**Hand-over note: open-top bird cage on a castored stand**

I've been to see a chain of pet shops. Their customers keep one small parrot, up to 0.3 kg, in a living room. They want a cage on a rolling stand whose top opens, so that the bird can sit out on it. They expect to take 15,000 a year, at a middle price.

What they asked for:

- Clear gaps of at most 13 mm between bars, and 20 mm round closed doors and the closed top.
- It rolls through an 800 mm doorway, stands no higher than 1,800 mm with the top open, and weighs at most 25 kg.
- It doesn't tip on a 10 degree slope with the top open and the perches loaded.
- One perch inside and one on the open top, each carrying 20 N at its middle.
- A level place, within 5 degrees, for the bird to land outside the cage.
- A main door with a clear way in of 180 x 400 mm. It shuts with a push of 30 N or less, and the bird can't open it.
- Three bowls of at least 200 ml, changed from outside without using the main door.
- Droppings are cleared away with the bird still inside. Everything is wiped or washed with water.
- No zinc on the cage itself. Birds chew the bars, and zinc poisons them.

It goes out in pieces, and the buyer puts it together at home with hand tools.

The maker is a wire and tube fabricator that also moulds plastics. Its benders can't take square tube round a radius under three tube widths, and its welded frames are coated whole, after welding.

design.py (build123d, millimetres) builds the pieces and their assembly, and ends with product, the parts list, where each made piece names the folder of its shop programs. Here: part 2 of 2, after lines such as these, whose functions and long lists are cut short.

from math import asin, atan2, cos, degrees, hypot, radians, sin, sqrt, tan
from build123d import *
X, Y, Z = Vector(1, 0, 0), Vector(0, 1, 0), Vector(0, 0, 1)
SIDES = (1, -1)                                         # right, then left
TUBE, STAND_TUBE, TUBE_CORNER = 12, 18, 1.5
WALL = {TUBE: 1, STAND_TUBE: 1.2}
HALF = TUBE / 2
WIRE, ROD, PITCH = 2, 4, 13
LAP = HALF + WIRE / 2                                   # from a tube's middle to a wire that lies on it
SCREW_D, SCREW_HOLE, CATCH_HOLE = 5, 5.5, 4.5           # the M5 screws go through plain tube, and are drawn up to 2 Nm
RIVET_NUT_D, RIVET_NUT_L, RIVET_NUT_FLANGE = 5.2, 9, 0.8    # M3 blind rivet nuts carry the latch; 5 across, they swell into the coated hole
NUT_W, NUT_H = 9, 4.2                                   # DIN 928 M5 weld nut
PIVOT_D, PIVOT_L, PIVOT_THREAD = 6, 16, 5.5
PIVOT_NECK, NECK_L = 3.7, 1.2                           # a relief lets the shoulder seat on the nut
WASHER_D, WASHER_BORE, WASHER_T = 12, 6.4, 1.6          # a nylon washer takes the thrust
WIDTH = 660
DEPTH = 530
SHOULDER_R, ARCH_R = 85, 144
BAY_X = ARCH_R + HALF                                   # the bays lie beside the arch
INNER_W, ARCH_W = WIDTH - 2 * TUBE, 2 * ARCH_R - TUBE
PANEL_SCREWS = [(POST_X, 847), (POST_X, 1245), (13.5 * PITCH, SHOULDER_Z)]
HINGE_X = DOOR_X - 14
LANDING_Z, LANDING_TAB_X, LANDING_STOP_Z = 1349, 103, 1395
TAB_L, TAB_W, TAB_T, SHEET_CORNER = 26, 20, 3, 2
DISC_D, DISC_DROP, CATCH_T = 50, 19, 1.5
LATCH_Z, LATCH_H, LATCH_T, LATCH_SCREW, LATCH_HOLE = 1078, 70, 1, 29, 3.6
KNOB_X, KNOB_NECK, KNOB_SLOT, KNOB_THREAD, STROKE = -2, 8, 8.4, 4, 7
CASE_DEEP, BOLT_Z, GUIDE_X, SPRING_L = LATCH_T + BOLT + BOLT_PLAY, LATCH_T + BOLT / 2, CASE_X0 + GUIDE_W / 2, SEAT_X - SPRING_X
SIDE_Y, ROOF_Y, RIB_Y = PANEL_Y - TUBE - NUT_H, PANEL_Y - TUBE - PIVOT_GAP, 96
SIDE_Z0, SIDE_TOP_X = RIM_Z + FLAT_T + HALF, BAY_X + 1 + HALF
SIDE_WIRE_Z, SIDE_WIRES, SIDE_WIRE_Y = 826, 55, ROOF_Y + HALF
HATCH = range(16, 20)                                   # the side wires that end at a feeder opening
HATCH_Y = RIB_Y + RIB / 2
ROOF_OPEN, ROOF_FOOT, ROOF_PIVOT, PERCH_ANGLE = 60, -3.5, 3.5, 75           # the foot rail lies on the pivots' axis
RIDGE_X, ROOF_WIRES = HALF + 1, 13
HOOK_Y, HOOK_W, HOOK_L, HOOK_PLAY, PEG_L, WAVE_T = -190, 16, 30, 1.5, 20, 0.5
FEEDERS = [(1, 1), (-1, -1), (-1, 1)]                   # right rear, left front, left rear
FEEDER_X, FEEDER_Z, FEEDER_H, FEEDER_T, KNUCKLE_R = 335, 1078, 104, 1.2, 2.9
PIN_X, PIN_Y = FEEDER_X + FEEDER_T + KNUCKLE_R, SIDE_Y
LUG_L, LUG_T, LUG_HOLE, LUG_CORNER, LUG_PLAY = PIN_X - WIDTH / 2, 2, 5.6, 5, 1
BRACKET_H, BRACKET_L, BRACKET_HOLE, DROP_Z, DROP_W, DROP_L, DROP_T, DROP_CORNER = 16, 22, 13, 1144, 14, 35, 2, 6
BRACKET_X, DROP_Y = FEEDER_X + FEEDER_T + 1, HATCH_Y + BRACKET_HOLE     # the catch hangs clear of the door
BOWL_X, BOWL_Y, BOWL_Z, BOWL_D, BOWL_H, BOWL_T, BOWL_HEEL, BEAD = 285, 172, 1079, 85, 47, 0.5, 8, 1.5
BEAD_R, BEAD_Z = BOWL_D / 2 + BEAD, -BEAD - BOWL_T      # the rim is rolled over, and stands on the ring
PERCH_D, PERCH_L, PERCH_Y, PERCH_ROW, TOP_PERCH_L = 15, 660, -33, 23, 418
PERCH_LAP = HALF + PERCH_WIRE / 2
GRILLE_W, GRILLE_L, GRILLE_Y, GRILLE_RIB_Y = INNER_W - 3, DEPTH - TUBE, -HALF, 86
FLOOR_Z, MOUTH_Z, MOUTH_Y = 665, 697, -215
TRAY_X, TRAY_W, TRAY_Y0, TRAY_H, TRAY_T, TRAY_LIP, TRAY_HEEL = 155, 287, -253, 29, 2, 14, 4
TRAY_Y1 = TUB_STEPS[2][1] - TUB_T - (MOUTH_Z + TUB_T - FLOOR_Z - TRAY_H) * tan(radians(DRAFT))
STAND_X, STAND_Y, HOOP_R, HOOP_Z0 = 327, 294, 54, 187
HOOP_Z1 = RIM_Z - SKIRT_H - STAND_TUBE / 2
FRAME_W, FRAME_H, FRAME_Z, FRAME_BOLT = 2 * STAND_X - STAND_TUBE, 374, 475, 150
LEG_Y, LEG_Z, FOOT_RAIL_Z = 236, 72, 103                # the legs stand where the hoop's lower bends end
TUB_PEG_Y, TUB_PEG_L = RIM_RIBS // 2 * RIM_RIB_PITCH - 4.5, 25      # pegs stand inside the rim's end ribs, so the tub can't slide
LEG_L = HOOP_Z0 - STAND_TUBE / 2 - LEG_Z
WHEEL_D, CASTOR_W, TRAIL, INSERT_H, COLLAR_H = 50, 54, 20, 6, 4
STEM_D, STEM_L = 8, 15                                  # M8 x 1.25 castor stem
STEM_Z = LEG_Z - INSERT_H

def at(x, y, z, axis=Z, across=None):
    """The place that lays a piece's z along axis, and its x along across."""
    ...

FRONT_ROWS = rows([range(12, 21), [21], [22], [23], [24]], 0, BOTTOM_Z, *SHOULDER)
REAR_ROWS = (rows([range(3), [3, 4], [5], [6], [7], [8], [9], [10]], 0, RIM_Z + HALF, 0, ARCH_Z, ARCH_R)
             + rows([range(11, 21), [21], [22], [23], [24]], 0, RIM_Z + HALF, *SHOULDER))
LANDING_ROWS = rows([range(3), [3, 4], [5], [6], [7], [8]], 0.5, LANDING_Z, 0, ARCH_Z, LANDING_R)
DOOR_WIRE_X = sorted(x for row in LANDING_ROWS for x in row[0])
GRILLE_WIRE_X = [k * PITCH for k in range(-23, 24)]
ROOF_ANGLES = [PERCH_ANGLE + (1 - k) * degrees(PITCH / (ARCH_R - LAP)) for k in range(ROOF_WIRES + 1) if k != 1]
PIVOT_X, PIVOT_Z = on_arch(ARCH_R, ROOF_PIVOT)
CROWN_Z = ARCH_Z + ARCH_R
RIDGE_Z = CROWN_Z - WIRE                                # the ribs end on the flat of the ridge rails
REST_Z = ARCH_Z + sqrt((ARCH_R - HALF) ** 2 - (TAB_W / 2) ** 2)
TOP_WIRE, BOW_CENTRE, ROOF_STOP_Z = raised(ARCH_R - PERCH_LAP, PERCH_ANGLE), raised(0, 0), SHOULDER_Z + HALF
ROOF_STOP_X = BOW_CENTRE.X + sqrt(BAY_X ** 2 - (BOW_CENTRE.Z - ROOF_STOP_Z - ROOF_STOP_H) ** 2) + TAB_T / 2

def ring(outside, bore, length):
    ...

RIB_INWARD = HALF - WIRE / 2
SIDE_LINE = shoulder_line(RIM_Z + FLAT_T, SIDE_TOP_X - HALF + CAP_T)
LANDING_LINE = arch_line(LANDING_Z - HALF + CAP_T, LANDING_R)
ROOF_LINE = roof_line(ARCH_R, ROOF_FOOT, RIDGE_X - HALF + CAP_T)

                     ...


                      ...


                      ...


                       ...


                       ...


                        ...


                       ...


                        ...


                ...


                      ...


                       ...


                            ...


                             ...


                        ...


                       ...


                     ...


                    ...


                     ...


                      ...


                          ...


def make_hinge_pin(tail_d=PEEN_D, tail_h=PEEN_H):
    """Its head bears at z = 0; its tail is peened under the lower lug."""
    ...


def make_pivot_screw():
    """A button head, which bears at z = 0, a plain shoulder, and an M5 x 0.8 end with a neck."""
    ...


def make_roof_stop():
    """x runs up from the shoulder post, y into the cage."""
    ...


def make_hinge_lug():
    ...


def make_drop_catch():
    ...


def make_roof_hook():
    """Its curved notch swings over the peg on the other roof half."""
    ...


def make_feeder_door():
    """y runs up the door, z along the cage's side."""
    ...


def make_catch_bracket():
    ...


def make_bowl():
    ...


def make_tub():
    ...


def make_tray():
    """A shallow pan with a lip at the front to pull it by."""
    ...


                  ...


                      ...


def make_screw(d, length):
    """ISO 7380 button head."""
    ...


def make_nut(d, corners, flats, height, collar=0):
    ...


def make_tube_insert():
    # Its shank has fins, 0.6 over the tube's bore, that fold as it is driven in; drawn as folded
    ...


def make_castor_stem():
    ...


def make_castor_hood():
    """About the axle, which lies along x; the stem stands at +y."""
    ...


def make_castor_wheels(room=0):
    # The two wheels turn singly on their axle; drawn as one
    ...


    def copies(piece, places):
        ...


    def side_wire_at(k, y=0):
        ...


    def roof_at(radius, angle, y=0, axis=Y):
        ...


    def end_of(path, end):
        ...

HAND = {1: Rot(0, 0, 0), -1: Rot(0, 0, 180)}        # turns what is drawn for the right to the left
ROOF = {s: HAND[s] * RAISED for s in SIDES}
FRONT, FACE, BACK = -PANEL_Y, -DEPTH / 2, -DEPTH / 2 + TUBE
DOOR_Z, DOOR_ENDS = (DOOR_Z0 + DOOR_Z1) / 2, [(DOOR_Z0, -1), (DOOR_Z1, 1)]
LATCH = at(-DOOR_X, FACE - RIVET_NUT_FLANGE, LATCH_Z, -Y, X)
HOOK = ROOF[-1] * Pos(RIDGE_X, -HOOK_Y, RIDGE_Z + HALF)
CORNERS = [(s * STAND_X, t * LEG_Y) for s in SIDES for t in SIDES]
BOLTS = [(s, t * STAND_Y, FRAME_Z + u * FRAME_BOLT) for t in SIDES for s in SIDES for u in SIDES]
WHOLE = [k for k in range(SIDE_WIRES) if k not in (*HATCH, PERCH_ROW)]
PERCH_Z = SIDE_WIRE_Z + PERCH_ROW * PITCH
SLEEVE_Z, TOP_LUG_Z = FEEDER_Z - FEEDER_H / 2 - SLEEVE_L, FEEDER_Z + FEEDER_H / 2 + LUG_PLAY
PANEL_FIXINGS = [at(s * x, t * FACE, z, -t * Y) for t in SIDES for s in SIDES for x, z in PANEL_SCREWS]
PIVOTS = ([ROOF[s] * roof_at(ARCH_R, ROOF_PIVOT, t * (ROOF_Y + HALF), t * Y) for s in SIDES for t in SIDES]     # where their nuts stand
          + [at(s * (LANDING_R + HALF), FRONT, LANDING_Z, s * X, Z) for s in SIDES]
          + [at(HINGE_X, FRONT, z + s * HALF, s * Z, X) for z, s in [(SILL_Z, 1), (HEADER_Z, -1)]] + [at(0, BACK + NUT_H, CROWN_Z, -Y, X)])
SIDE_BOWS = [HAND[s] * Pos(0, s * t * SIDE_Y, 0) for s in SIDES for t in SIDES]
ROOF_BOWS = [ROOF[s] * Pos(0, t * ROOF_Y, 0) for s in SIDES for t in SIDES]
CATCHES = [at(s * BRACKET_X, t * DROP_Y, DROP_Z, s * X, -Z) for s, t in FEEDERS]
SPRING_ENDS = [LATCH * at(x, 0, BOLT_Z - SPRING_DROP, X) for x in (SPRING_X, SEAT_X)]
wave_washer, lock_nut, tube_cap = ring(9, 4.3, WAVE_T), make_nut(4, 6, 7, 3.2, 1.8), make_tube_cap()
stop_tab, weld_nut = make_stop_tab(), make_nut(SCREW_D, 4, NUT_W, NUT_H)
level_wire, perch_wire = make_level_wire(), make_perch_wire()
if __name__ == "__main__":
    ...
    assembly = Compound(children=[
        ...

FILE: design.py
        *copies(make_long_hatch_wire(), [side_wire_at(k, (HATCH_Y - SIDE_WIRE_Y) / 2) for k in HATCH]),  # Long hatch wire
        *copies(make_short_hatch_wire(), [HAND[-1] * side_wire_at(k) for k in HATCH]),  # Short hatch wire
        # roof halves
        *copies(make_roof_bow(), ROOF_BOWS),  # Roof bow
        *copies(make_roof_rail(), [ROOF[s] * roof_at(ARCH_R - WALL[TUBE], ROOF_PIVOT) for s in SIDES]),  # Roof rail
        *copies(make_ridge_rail(), [ROOF[s] * at(RIDGE_X, 0, RIDGE_Z, s * Y, Z) for s in SIDES]),  # Ridge rail
        *copies(make_roof_rib(), [ROOF[s] * Pos(0, t * RIB_Y, 0) for s in SIDES for t in SIDES]),  # Roof rib
        *copies(level_wire, [ROOF[s] * roof_at(ARCH_R - LAP, a) for s in SIDES for a in ROOF_ANGLES]),  # Level wire
        *copies(perch_wire, [ROOF[s] * roof_at(ARCH_R - PERCH_LAP, PERCH_ANGLE) for s in SIDES]),  # Perch wire
        ROOF[1] * Pos(RIDGE_X, HOOK_Y, RIDGE_Z - HALF + PEG_L / 2) * make_roof_peg(),  # Roof peg-1
        HOOK * Rot(0, 0, -90) * make_roof_hook(),  # Roof hook-1
        HOOK * Pos(0, 0, CATCH_T) * wave_washer,  # Wave washer-1
        HOOK * Pos(0, 0, CATCH_T + WAVE_T) * make_screw(4, 20),  # Hook screw-1
        HOOK * at(0, 0, -TUBE, -Z) * lock_nut,  # Hook nut-1
        # caps on the side, roof and landing bows
        *copies(tube_cap, [bow * end_of(SIDE_LINE, 1) for bow in SIDE_BOWS]),  # Tube cap
        *copies(tube_cap, [bow * end_of(ROOF_LINE, end) for bow in ROOF_BOWS for end in (0, 1)]),  # Tube cap
        *copies(tube_cap, [Pos(0, FRONT, 0) * end_of(LANDING_LINE, end) for end in (0, 1)]),  # Tube cap
        # stop tabs: behind both doors, on the landing door, under the crowns, on the shoulders
        *copies(stop_tab, [at(s * (BAY_X - TAB_L / 2), BACK, z, Y, X) for s, z in [(-1, LATCH_Z), (1, LANDING_STOP_Z)]]),  # Stop tab
        *copies(stop_tab, [at(s * LANDING_TAB_X, BACK - TAB_L / 2, LANDING_Z + HALF, Z, Y) for s in SIDES]),  # Stop tab
        *copies(stop_tab, [at(0, -t * (DEPTH - TAB_L - 1) / 2, REST_Z, -Z, Y) for t in SIDES]),  # Stop tab

        *copies(make_roof_stop(), [at(s * ROOF_STOP_X, t * FRONT, ROOF_STOP_Z, -t * X, Z) for t in SIDES for s in SIDES]),  # Roof stop
        # panel screws; pivots of the roof, the landing door, the main door and the disc
        *copies(weld_nut, [at(s * x, t * BACK, z, t * Y, X) for t in SIDES for s in SIDES for x, z in PANEL_SCREWS] + PIVOTS),  # Weld nut
        *copies(make_screw(SCREW_D, 25), PANEL_FIXINGS),  # Cage screw
        *copies(ring(WASHER_D, WASHER_BORE, WASHER_T), [nut * Pos(0, 0, NUT_H) for nut in PIVOTS[:-1]] + [at(0, FACE, CROWN_Z, -Y)]),  # Pivot washer
        *copies(make_pivot_screw(), [nut * Pos(0, 0, NUT_H + PIVOT_L) for nut in PIVOTS]),  # Pivot screw
        # feeders
        *copies(make_hinge_lug(), [Pos(s * PIN_X, t * PIN_Y, z) * HAND[s] for s, t in FEEDERS for z in (SLEEVE_Z - LUG_T, TOP_LUG_Z)]),  # Hinge lug
        *copies(make_hinge_pin(), [Pos(s * PIN_X, t * PIN_Y, TOP_LUG_Z + LUG_T) for s, t in FEEDERS]),  # Hinge pin

        *copies(make_pin_sleeve(), [Pos(s * PIN_X, t * PIN_Y, SLEEVE_Z) for s, t in FEEDERS]),  # Pin sleeve
        *copies(make_feeder_door(), [at(s * PIN_X, t * PIN_Y, FEEDER_Z, t * Y, s * X) for s, t in FEEDERS]),  # Feeder door
        *copies(make_bowl_ring(), [at(s * BOWL_X, t * BOWL_Y, BOWL_Z + BEAD_Z - BOWL_T - ROD / 2, Y, s * X) for s, t in FEEDERS]),  # Bowl ring
        *copies(make_bowl(), [Pos(s * BOWL_X, t * BOWL_Y, BOWL_Z) for s, t in FEEDERS]),  # Bowl
        *copies(make_catch_bracket(), [at(s * BRACKET_X, t * HATCH_Y, DROP_Z, t * Y, s * X) for s, t in FEEDERS]),  # Catch bracket
        *copies(make_drop_catch(), CATCHES),  # Drop catch
        *copies(wave_washer, [catch * Pos(0, 0, DROP_T) for catch in CATCHES]),  # Catch washer
        *copies(make_screw(4, 12), [catch * Pos(0, 0, DROP_T + WAVE_T) for catch in CATCHES]),  # Catch screw
        *copies(lock_nut, [catch * at(0, 0, -DROP_T, -Z) for catch in CATCHES]),  # Catch nut
        # perches, grille and base
        Pos(0, PERCH_Y, PERCH_Z) * make_perch(),  # Perch-1
        Pos(0, 0, TOP_WIRE.Z) * make_top_perch(),  # Top perch-1
        *copies(make_grille_end(), [at(0, GRILLE_Y + t * (GRILLE_L - TUBE) / 2, SIDE_Z0, X, t * Y) for t in SIDES]),  # Grille end
        *copies(make_grille_side(), [at(s * (GRILLE_W - TUBE) / 2, GRILLE_Y, SIDE_Z0, Y, s * X) for s in SIDES]),  # Grille side
        *copies(make_grille_rib(), [at(0, GRILLE_Y + t * GRILLE_RIB_Y, SIDE_Z0 + RIB_INWARD, -Z, X) for t in SIDES]),  # Grille rib
        *copies(make_grille_wire(), [at(x, GRILLE_Y, SIDE_Z0 + LAP, Y) for x in GRILLE_WIRE_X]),  # Grille wire
        at(0, FACE, SIDE_Z0, -Y, X) * make_grille_handle(),  # Grille handle-1
        make_tub(),  # Tub-1
        *copies(make_tray(), [Pos(s * TRAY_X, 0, FLOOR_Z) for s in SIDES]),  # Tray
        # stand
        *copies(make_stand_bow(), [Pos(s * STAND_X, 0, 0) * Rot(0, 0, 90 * t) for s in SIDES for t in SIDES]),  # Stand bow
        *copies(make_leg(), [Pos(x, y, LEG_Z + LEG_L / 2) for x, y in CORNERS]),  # Leg
        *copies(make_foot_rail(), [at(s * STAND_X, 0, FOOT_RAIL_Z, Y, Z) for s in SIDES]),  # Foot rail
        *copies(make_frame_rail(), [at(0, t * STAND_Y, FRAME_Z + u * (FRAME_H - STAND_TUBE) / 2, X, u * Z) for t in SIDES for u in SIDES]),  # Frame rail
        *copies(make_frame_stile(), [at(s * (STAND_X - STAND_TUBE), t * STAND_Y, FRAME_Z, Z, s * X) for t in SIDES for s in SIDES]),  # Frame stile
        *copies(make_tub_peg(), [Pos(s * STAND_X, t * TUB_PEG_Y, HOOP_Z1 + (TUB_PEG_L - STAND_TUBE) / 2) for s in SIDES for t in SIDES]),  # Tub peg
        *copies(make_screw(SCREW_D, 45), [at(s * (STAND_X + STAND_TUBE / 2), y, z, s * X) for s, y, z in BOLTS]),  # Stand screw
        *copies(make_nut(SCREW_D, 6, 8, 4.7, 1.5), [at(s * (STAND_X - 1.5 * STAND_TUBE), y, z, -s * X) for s, y, z in BOLTS]),  # Stand nut
        *copies(make_tube_insert(), [Pos(x, y, LEG_Z) for x, y in CORNERS]),  # Tube insert
        *copies(make_castor_stem(), [Pos(x, y, STEM_Z) for x, y in CORNERS]),  # Castor stem
        *copies(make_castor_hood(), [Pos(x, y - TRAIL, WHEEL_D / 2) for x, y in CORNERS]),  # Castor hood
        *copies(make_castor_wheels(), [at(x, y - TRAIL, WHEEL_D / 2, X) for x, y in CORNERS]),  # Castor wheels
    ])

    # ---- The product: names of copies, welds, movements and order of assembly

    def n(piece, *numbers):
        return [f"{piece}-{k}" for k in numbers]

    def run(piece, count, batch=0, skip=0):
        """One batch of count copies."""
        return n(piece, *range(skip + batch * count + 1, skip + (batch + 1) * count + 1))

    def lettered(piece, table):
        return {f"{piece} {chr(65 + row)}-{k + 1}": x for row, (xs, _, _) in enumerate(table) for k, x in enumerate(xs)}

    def weld(these, those):
        return [[a, b, "weld"] for a in these for b in those]

    def put(names, way=Z, travel=40, **more):
        return {"put": names, "from": way, "travel": travel, **more}

    def built(group, steps, way=Z, travel=40, **more):
        return [{"group": group, "steps": steps}, put(["@" + group], way, travel, **more)]

    def hinge(name, point, axis, on="frame", **more):
        return {"name": name, "type": "hinge", "on": on, "moves": name, "at": point, "axis": axis, **more}

    def slide(name, point, axis, stroke, on="frame", **more):
        return {"name": name, "type": "slide", "on": on, "moves": name, "at": point, "axis": axis, "range": [0, stroke], **more}

    def swing(dx, dy, offset):
        """How far a leaf opens until it meets a tube's round corner that lies dx along and dy before its pivot."""
        return round(180 - degrees(atan2(dy, dx) + asin((offset + TUBE_CORNER) / hypot(dx, dy))), 1)

    DOOR_SWING = swing(ARCH_W / 2 + TUBE_CORNER - HINGE_X, HALF - TUBE_CORNER, HALF)
    FEEDER_SWING = swing(DEPTH / 2 - TUBE_CORNER - PIN_Y, WIDTH / 2 - TUBE_CORNER - PIN_X, -KNUCKLE_R)
    front_wires, rear_wires, landing_wires = lettered("Front wire", FRONT_ROWS), lettered("Rear wire", REAR_ROWS), lettered("Landing wire", LANDING_ROWS)
    door_wires, grille_wires = run("Door wire", len(DOOR_WIRE_X)), run("Grille wire", len(GRILLE_WIRE_X))
    side_wires = [n("Perch wire", i + 1) + run("Level wire", len(WHOLE), i) for i in (0, 1)]
    roof_wires = [n("Perch wire", i + 3) + run("Level wire", ROOF_WIRES, i, 2 * len(WHOLE)) for i in (0, 1)]
    hatch_wires = [run(f"{kind} hatch wire", len(HATCH)) for kind in ("Long", "Short")]
    under_arch = [w for w, x in rear_wires.items() if abs(x) < ARCH_W / 2]
    door_frame = ["Door rail-1", "Door rail-2", "Hinge stile-1", "Latch stile-1"]
    landing_fittings = n("Weld nut", 17, 18) + n("Tube cap", 13, 14)
    grille_frame = run("Grille end", 2) + run("Grille side", 2)

    # Wires are resistance welded where they cross or lap, and so is the latch's guide; all else is MIG welded, and coated afterwards with the nuts' threads plugged.
    joins = (weld(n("Long rail", 1) + n("Sill strip", 1), n("Shoulder post", 1, 2))
             + weld(["Front arch-1"], ["Long rail-1", "Centre rail-1"] + n("Shoulder post", 1, 2) + n("Bay rail", 1, 2) + n("Hinge rail", 1, 2)
                    + n("Stop tab", 1, 2, 5) + ["Weld nut-21"] + run("Bay cross wire", 6))
             + weld(n("Long rail", 2, 3) + ["Rear arch-1"] + run("Rear cross wire", 4), n("Shoulder post", 3, 4))
             + weld(["Rear arch-1"], ["Long rail-3", "Arch cross wire-1", "Stop tab-6"] + [w for w, x in rear_wires.items() if abs(x) < BAY_X])
             + weld(rear_wires, n("Long rail", 2, 3) + run("Rear cross wire", 4)) + weld(under_arch, ["Arch cross wire-1"])
             + weld(door_frame[:2], door_frame[2:] + door_wires) + weld(run("Door edge wire", 2), door_wires)
             + weld(run("Door cross wire", 3), door_frame[2:] + door_wires) + weld(["Landing bow-1"], ["Landing cross wire-1"] + landing_fittings)
             + weld(landing_wires, ["Landing bow-1", "Landing rail-1", "Landing cross wire-1"])
             + weld(["Landing rail-1"], ["Landing bow-1"] + n("Stop tab", 3, 4))
             + weld(grille_frame[:2] + run("Grille rib", 2), grille_frame[2:] + grille_wires) + weld(["Grille handle-1"], ["Grille end-2"])
             + weld(hatch_wires[0], ["Side bow-2"]) + weld(["Roof peg-1"], ["Ridge rail-1"]) + weld(["Latch guide-1"], ["Latch case-1"])
             + [[f"Rivet nut-{k}", tube, "crimp"] for k, tube in enumerate(2 * ["Latch stile-1"] + 2 * ["Front arch-1"], 1)]
             + [["Perch-1", wire, "rests"] for wire in n("Perch wire", 1, 2)])     # and its slots, 0.19 under the coated wire, grip
    for i, s in enumerate(SIDES):
        bay, bows, ribs = [w for w, x in front_wires.items() if s * x > 0], run("Side bow", 2, i), run("Side rib", 2, i)
        joins += (weld(bay, [f"Shoulder post-{i + 1}", f"Bay rail-{i + 1}", "Long rail-1"] + run("Bay cross wire", 3, i))
                  + weld(n("Bay rail", i + 1) + run("Bay cross wire", 3, i), n("Shoulder post", i + 1))
                  + weld(n("Hinge rail", i + 1), n("Weld nut", 19 + i))
                  + weld([w for w, x in rear_wires.items() if s * x > BAY_X], n("Shoulder post", i + 3))
                  + weld(bows + ribs, run("Side rail", 2, i) + side_wires[i]) + weld(ribs, hatch_wires[i])
                  + weld(n("Runner", i + 1), bows + n("Side rail", 2 * i + 1))
                  + weld(bows[1:], run("Weld nut", 3, i)) + weld(bows[:1], run("Weld nut", 3, i + 2))
                  + weld(run("Roof bow", 2, i) + run("Roof rib", 2, i), n("Roof rail", i + 1) + n("Ridge rail", i + 1) + roof_wires[i])
                  + weld(n("Stand bow", 2 * i + 1), n("Stand bow", 2 * i + 2)) + weld(n("Foot rail", i + 1), run("Leg", 2, i))
                  + weld(run("Frame rail", 2, i), run("Frame stile", 2, i))
                  + [["Tub-1", name, "rests"] for name in run("Stand bow", 2, i)] + [[f"Runner-{i + 1}", "Tub-1", "rests"]])
    for k in range(1, 5):
        joins += (weld(n("Leg", k) + n("Tub peg", k), n("Stand bow", k)) + weld(n("Roof stop", k), n("Shoulder post", k))
                  + weld(n("Tube cap", k), n("Side bow", k)) + weld(run("Tube cap", 2, k + 1) + n("Weld nut", 12 + k), n("Roof bow", k))
                  + [[f"Tube insert-{k}", f"Leg-{k}", "press"]])
    FEEDER_FRAME = [1, 4, 3]                            # the side bow and rib beside each feeder
    for k, frame in enumerate(FEEDER_FRAME, 1):
        joins += (weld(run("Hinge lug", 2, k - 1), n("Side bow", frame)) + weld(n("Catch bracket", k), n("Side rib", frame))
                  + weld(n("Bowl ring", k), n("Feeder door", k)) + [[f"Bowl-{k}", f"Bowl ring-{k}", "rests"], [f"Hinge pin-{k}", f"Hinge lug-{2 * k - 1}", "stake"]])

    bodies = {"frame": ["Tub-1"],
              "door": door_frame + door_wires + run("Door cross wire", 3) + run("Door edge wire", 2)
              + ["Latch case-1", "Latch guide-1", "Latch spring-1"] + n("Rivet nut", 1, 2) + n("Latch screw", 1, 2),
              "latch": ["Latch bolt-1", "Latch knob-1"], "disc": ["Disc catch-1"], "hook": ["Roof hook-1"], "top perch": ["Top perch-1"],
              "landing door": ["Landing bow-1", "Landing rail-1", "Landing cross wire-1", *landing_wires, *landing_fittings]
              + n("Stop tab", 3, 4) + n("Pivot screw", 5, 6) + n("Pivot washer", 5, 6),
              "grille": grille_frame + run("Grille rib", 2) + grille_wires + ["Grille handle-1"]}
    joints = [hinge("door", (HINGE_X, FRONT, DOOR_Z), Z, range=[0, DOOR_SWING], after={"latch": STROKE}),
              slide("latch", (LATCH * Pos(KNOB_X, 0, BOLT_Z)).position, X, STROKE, on="door"),
              hinge("disc", (0, FACE, CROWN_Z), Y, holds_by="hand"),
              hinge("landing door", (0, FRONT, LANDING_Z), X, range=[0, 90], after={"disc": 170}, holds_by="hand"),
              {"name": "top perch", "type": "turn-slide", "on": "frame", "moves": "top perch", "at": (0, 0, TOP_WIRE.Z), "axis": Z,
               "range": {"slide": [0, 100], "turn": [0, 40]}, "after": {"top perch.turn": 40}, "loose": True, "holds_by": ["Top perch-1", "Perch wire-3"]},
              slide("grille", (0, FACE, SIDE_Z0), -Y, GRILLE_L, comes_out=True)]
    stops = [{"joint": "door", "at": 0, "between": ["Latch stile-1", "Stop tab-1"]},
             {"joint": "door", "at": DOOR_SWING, "between": ["Door rail-1", "Front arch-1"]},
             *[{"joint": "latch", "at": end, "between": ["Latch knob-1", "Latch case-1"]} for end in (0, STROKE)],
             {"joint": "landing door", "at": 0, "between": ["Landing bow-1", "Stop tab-2"]},
             {"joint": "landing door", "at": 90, "between": ["Stop tab-3", "Centre rail-1"]},
             {"joint": "grille", "at": 0, "between": ["Grille end-1", "Long rail-2"]}]
    for i, (s, hand) in enumerate(zip(SIDES, ("right", "left"))):
        roof, tray = f"{hand} roof", f"{hand} tray"
        bodies[roof] = run("Roof bow", 2, i) + n("Roof rail", i + 1) + n("Ridge rail", i + 1) + run("Roof rib", 2, i) + roof_wires[i]
        bodies[roof] += run("Tube cap", 4, i + 1) + run("Weld nut", 2, i + 6) + run("Pivot screw", 2, i) + run("Pivot washer", 2, i)
        bodies[roof] += ["Hook screw-1", "Wave washer-1", "Hook nut-1"] if i else ["Roof peg-1"]
        bodies[tray] = n("Tray", i + 1)
        joints += [hinge(roof, (s * PIVOT_X, 0, PIVOT_Z), -s * Y, range=[0, ROOF_OPEN], holds_by="hand"),
                   slide(tray, (s * TRAY_X, TRAY_Y0, FLOOR_Z), -Y, TRAY_Y1 - TRAY_Y0, comes_out=True)]
        stops += [{"joint": roof, "at": 0, "between": [f"Roof bow-{i + 2}", f"Roof stop-{i + 1}"]},
                  {"joint": roof, "at": ROOF_OPEN, "between": [f"Roof bow-{2 * i + 1}", f"Stop tab-{6 - i}"]},
                  {"joint": tray, "at": 0, "between": [f"Tray-{i + 1}", "Tub-1"]}]
    # On the shut roof the hook turns from where its notch is home on the peg round to where its back meets the peg
    HOOK_RANGE = [round(-90 - 2 * degrees(asin(HOOK_PLAY / (4 * RIDGE_X))), 1), round(270 - degrees(asin((HOOK_W + ROD) / (4 * RIDGE_X))), 1)]
    joints += [hinge("hook", HOOK.position, HOOK.z_axis.direction, on="left roof", range=HOOK_RANGE,
                     after={"left roof": ROOF_OPEN, "right roof": ROOF_OPEN}, holds_by=["Wave washer-1", "Roof hook-1"])]
    stops += [{"joint": "hook", "at": end, "between": ["Roof hook-1", "Roof peg-1"]} for end in HOOK_RANGE]
    for k, (s, t) in enumerate(FEEDERS, 1):
        bodies[f"feeder {k}"], bodies[f"catch {k}"] = [f"Feeder door-{k}", f"Bowl ring-{k}", f"Bowl-{k}"], n("Drop catch", k)
        joints += [hinge(f"catch {k}", (s * BRACKET_X, t * DROP_Y, DROP_Z), X, holds_by=[f"Catch washer-{k}", f"Drop catch-{k}"]),
                   hinge(f"feeder {k}", (s * PIN_X, t * PIN_Y, FEEDER_Z), s * t * Z, range=[0, FEEDER_SWING], after={f"catch {k}": 120})]
        stops += [{"joint": f"feeder {k}", "at": 0, "between": [f"Feeder door-{k}", f"Side rib-{FEEDER_FRAME[k - 1]}"]},
                  {"joint": f"feeder {k}", "at": FEEDER_SWING, "between": [f"Feeder door-{k}", f"Shoulder post-{(3, 2, 4)[k - 1]}"]}]
    for k, (x, y) in enumerate(CORNERS, 1):
        bodies[f"castor {k}"], bodies[f"wheel {k}"] = n("Castor hood", k), n("Castor wheels", k)
        joints += [hinge(f"castor {k}", (x, y, STEM_Z), Z), hinge(f"wheel {k}", (x, y - TRAIL, WHEEL_D / 2), X, on=f"castor {k}")]

    def stand_side(i):
        return [put(n("Stand bow", 2 * i + 1)), put(n("Stand bow", 2 * i + 2), -Y), put(run("Leg", 2, i), -Z), put(n("Foot rail", i + 1), X),
                put(run("Tub peg", 2, i)), put(run("Tube insert", 2, i), -Z)]

    def feeder(k):
        s, t = FEEDERS[k - 1]
        bowl = {"put": n("Bowl", k), "path": [BOWL_H * Z, -s * 2 * BOWL_D * X]}
        return built(f"feeder {k}", [put(n("Feeder door", k)), put(n("Bowl ring", k), -s * X), bowl], s * X, 120)

    def side_panel(i, s):
        feeders = [k for k, (side, _) in enumerate(FEEDERS, 1) if side == s]
        return [put(run("Side bow", 2, i)), put(run("Tube cap", 2, i), -s * X), put(run("Side rail", 2, i), s * X, 200), put(n("Runner", i + 1), -Z),
                put(run("Weld nut", 3, i), -Y), put(run("Weld nut", 3, i + 2), Y),
                put(run("Side rib", 2, i), s * X + Z, 40), put(side_wires[i] + hatch_wires[i], -s * X - Z, 30),
                put([lug for k in feeders for lug in run("Hinge lug", 2, k - 1)], s * X), put(n("Catch bracket", *feeders), s * X),
                *[step for k in feeders for step in feeder(k)], put(n("Pin sleeve", *feeders), s * X), put(n("Hinge pin", *feeders), Z, 140),
                *[put(n(piece, *feeders), s * X) for piece in ("Drop catch", "Catch washer", "Catch screw")],
                {"put": n("Catch nut", *feeders), "path": [-s * 9 * X, 25 * Z, s * 40 * X]}]

    def roof_half(i, s):
        inward, up = (ROOF[s] * at(0, 0, 0, -X - Z)).z_axis.direction, ROOF[s].z_axis.direction
        catch = [put(["Roof hook-1"], up), put(["Wave washer-1"], up), put(["Hook screw-1"], up), put(["Hook nut-1"], -up)] if i else [put(["Roof peg-1"], up)]
        return [put(run("Roof bow", 2, i)), put(run("Tube cap", 4, i + 1), inward), put(n("Weld nut", 13 + 2 * i), s * Y), put(n("Weld nut", 14 + 2 * i), -s * Y),
                put(n("Roof rail", i + 1) + n("Ridge rail", i + 1), -inward), put(run("Roof rib", 2, i), -inward), put(roof_wires[i], inward), *catch]

    front = [put(["Long rail-1"]), put(["Front arch-1"]), put(n("Shoulder post", 1, 2), -Y),
             put(n("Bay rail", 1, 2) + n("Hinge rail", 1, 2) + ["Centre rail-1", "Sill strip-1"], -Y),
             put(n("Weld nut", 19, 20, 21) + n("Stop tab", 1, 2, 5), Y), put(n("Roof stop", 1, 2)), put(list(front_wires), Y), put(run("Bay cross wire", 6), -Y)]
    rear = [put(n("Shoulder post", 3, 4)), put(n("Long rail", 2, 3), Y), put(["Rear arch-1"], Y), put(["Stop tab-6"], -Y), put(n("Roof stop", 3, 4)),
            put(run("Rear cross wire", 4) + ["Arch cross wire-1"], Y), put(list(rear_wires), Y)]
    latch = [put(["Latch case-1"]), put(["Latch guide-1"], Y), put(["Latch spring-1"], -X), put(["Latch bolt-1"], -X), put(["Latch knob-1"], -Y)]

    door = [put(door_frame[:2]), put(door_frame[2:], -Y), put(door_wires, Y), put(run("Door cross wire", 3), -Y), put(run("Door edge wire", 2), Y),
            put(n("Rivet nut", 1, 2), -Y), *built("latch", latch, -Y), put(n("Latch screw", 1, 2), -Y)]
    landing = [put(["Landing bow-1"]), put(landing_fittings, -Z), put(["Landing rail-1"], -Y), put(n("Stop tab", 3, 4), -Y),
               put(list(landing_wires), Y), put(["Landing cross wire-1"], -Y)]
    grille = [put(grille_frame[:2]), put(grille_frame[2:]), put(["Grille handle-1"], -Y), put(run("Grille rib", 2)), put(grille_wires)]
    front += [*built("door", door, -Y), put(n("Pivot washer", 7, 8), -Y), put(["Pivot screw-7"], Z), put(["Pivot screw-8"], -Z),
              put(n("Rivet nut", 3, 4), -Y), put(["Latch strike-1"], -Y), put(n("Latch screw", 3, 4), -Y),
              *built("landing door", landing, -Y), put(n("Pivot washer", 5, 6), -Y), put(["Pivot screw-5"], X), put(["Pivot screw-6"], -X),
              put(["Pivot washer-9"], -Y), put(["Disc catch-1"], -Y), put(["Pivot screw-9"], -Y)]
    cage = [*built("left side", side_panel(1, -1)), put(["Perch-1"], X), *built("right side", side_panel(0, 1), X, 100),
            *built("rear", rear, Y), put(run("Cage screw", 6, 1), Y), *built("front", front, -Y), put(run("Cage screw", 6), -Y)]
    order = built("left stand side", stand_side(1))
    for i in (0, 1):
        order += built(f"stand frame {i + 1}", [put(run("Frame rail", 2, i)), put(run("Frame stile", 2, i), Y)], X)
    order += [*built("right stand side", stand_side(0), X),
              put(n("Stand screw", 1, 2, 5, 6), X, 50), put(n("Stand screw", 3, 4, 7, 8), -X, 50), put(n("Stand nut", 1, 2, 5, 6), -X), put(n("Stand nut", 3, 4, 7, 8), X),
              *[put([f"Castor {part}-{k}" for part in ("stem", "hood", "wheels")], -Z) for k in range(1, 5)],
              put(["Tub-1"], Z, 170), *built("cage", cage),
              *built("right roof", roof_half(0, 1), Z, 180), *built("left roof", roof_half(1, -1), Z, 180),
              put(run("Pivot washer", 4), Z, 180), put(n("Pivot screw", 2, 3), -Y), put(n("Pivot screw", 1, 4), Y),
              *built("grille", grille, -Y, DEPTH), put(run("Tray", 2), -Y, DEPTH)]
    order += [put(["Top perch-1"], Z, 100, turn={"at": (0, 0, TOP_WIRE.Z), "axis": Z, "angle": 40})]

    def made(names, material, finish, **more):
        return {name: {"folder": name.lower().replace(" ", "_"), "material": material, "finish": finish, **more} for name in names}

    def thread(male, d, pitch, start, end):
        return [{"male": male, "d": d, "pitch": pitch, "from": [0, 0, start], "to": [0, 0, end]}]

    def threaded(name, finish, material, grams, *sizes):
        return {"bought": name, "finish": finish, "material": material, "grams": grams, "threads": thread(*sizes)}

    GREY, STAINLESS, CASTOR = "#585b62 paint", ("stainless steel 304", "stainless steel"), "twin-wheel castor 50 mm, 30 kg, M8x15 stem, with brake"

    steel = ["Shoulder post", "Front arch", "Rear arch", "Long rail", "Bay rail", "Centre rail", "Hinge rail", "Sill strip", "Door rail", "Hinge stile",
             "Latch stile", "Landing bow", "Landing rail", "Side bow", "Side rail", "Runner", "Roof bow", "Roof rail", "Ridge rail", "Grille end",
             "Grille side", "Stand bow", "Leg", "Foot rail", "Frame rail", "Frame stile", "Pin sleeve", "Door wire", "Bay cross wire", "Door cross wire",
             "Rear cross wire", "Arch cross wire", "Level wire", "Perch wire", "Long hatch wire", "Short hatch wire", "Grille wire", "Grille rib", "Roof peg",
             "Side rib", "Roof rib", "Bowl ring", "Grille handle", "Door edge wire", "Landing cross wire", "Tub peg",
             "Stop tab", "Roof stop", "Hinge lug", *[w[:-2] for w in (*front_wires, *rear_wires, *landing_wires) if w.endswith("-1")]]

    product = {
        "name": "Open-top bird cage on a castered stand", "yearly": 15000,
        "pieces": {**made(steel, "mild steel S235", GREY),
                   **made(["Disc catch", "Drop catch", "Roof hook", "Feeder door", "Catch bracket", "Tube cap"], "steel DC01", GREY),
                   **made(["Latch guide", "Latch case", "Latch strike"], "steel DC01", "chrome"),
                   **made(["Bowl", "Latch bolt", "Latch spring"], *STAINLESS), **made(["Hinge pin"], *STAINLESS, set=True),
                   **made(["Pivot screw"], *STAINLESS, threads=thread(True, SCREW_D, 0.8, -PIVOT_L - NECK_L, -PIVOT_L - PIVOT_THREAD)),
                   **made(["Tub", "Tray"], "PP", "#1b1e23 plastic"),
                   **made(["Perch", "Top perch"], "beech", "beech"),
                   **{name: {"bought": size, "finish": "stainless steel", "material": "stainless steel 304"} for name, size in [
                       ("Cage screw", "ISO7380 M5x25"), ("Stand screw", "ISO7380 M5x45"), ("Stand nut", "ISO7040 M5"),
                       ("Latch screw", "ISO7380 M3x12"),        # pivot screws, latch screws and the knob go in with thread locker, which is no join here
                       # The lock nuts of hook and catches are run down only until the wave washers press; these are drawn flat
                       ("Hook screw", "ISO7380 M4x20"), ("Wave washer", "DIN137 M4"), ("Hook nut", "ISO10511 M4"),
                       ("Catch screw", "ISO7380 M4x12"), ("Catch washer", "DIN137 M4"), ("Catch nut", "ISO10511 M4")]},
                   "Pivot washer": {"bought": "NYLON M6", "finish": "#585b62 plastic", "material": "PA6"},
                   "Rivet nut": threaded("flat-head blind rivet nut M3", "stainless steel", "stainless steel 304", 1, False, 3, 0.5, RIVET_NUT_FLANGE, -RIVET_NUT_L),
                   "Weld nut": threaded("DIN 928 square weld nut M5", GREY, "mild steel S235", 2, False, SCREW_D, 0.8, 0, NUT_H),
                   "Latch knob": threaded("DIN 464 thumb screw M4x5", "chrome", "mild steel S235", 8, True, KNOB_THREAD, 0.7, 0, -5),
                   "Tube insert": threaded("threaded insert M8 for square tube 18 x 1.2", "black plastic", "PA6", 9, False, STEM_D, 1.25, -INSERT_H, 20),
                   "Castor stem": threaded(CASTOR, "zinc steel", "mild steel S235", 18, True, STEM_D, 1.25, 0, STEM_L),
                   **{name: {"bought": CASTOR, "finish": "black plastic", "material": "PA6", "grams": 30} for name in ("Castor hood", "Castor wheels")}},
        "bodies": bodies, "joins": joins, "joints": joints, "stops": stops, "order": order,
        "springs": [{"copy": "Latch spring-1", "from": ["latch", SPRING_ENDS[0].position], "to": ["door", SPRING_ENDS[1].position]}],
        "rolls": {"along": Y, "wheels": [[f"wheel {k}", f"Castor wheels-{k}"] for k in range(1, 5)]},
        "carries": [{"on": ["Perch-1"], "newtons": 20}, {"on": ["Top perch-1"], "newtons": 20}],
        "show": [{"move": {"roll": -150}, "seconds": 0.7},
                 {"move": {"latch": STROKE, "disc": 170, "catch 1": 120, "catch 2": 120}, "seconds": 0.6},
                 {"move": {"door": 110, "landing door": 90, "feeder 1": 110, "feeder 2": 110}, "seconds": 1.4},
                 {"move": {"latch": 0, "disc": 0, "grille": 200, "left tray": 200, "right tray": 130}, "seconds": 1},
                 {"move": {"top perch.turn": 40}, "seconds": 0.6}, {"move": {"top perch.slide": 100}, "seconds": 0.5},
                 {"move": {"left roof": ROOF_OPEN, "right roof": ROOF_OPEN}, "seconds": 1.2}, {"move": {"hook": -90}, "seconds": 0.4}],
        "spec": {"size": [708, 606, 1636], "grams": 22500,
                 "work": [{"drive": "latch", "by": "finger", "out": "latch", "travel": STROKE}]}}
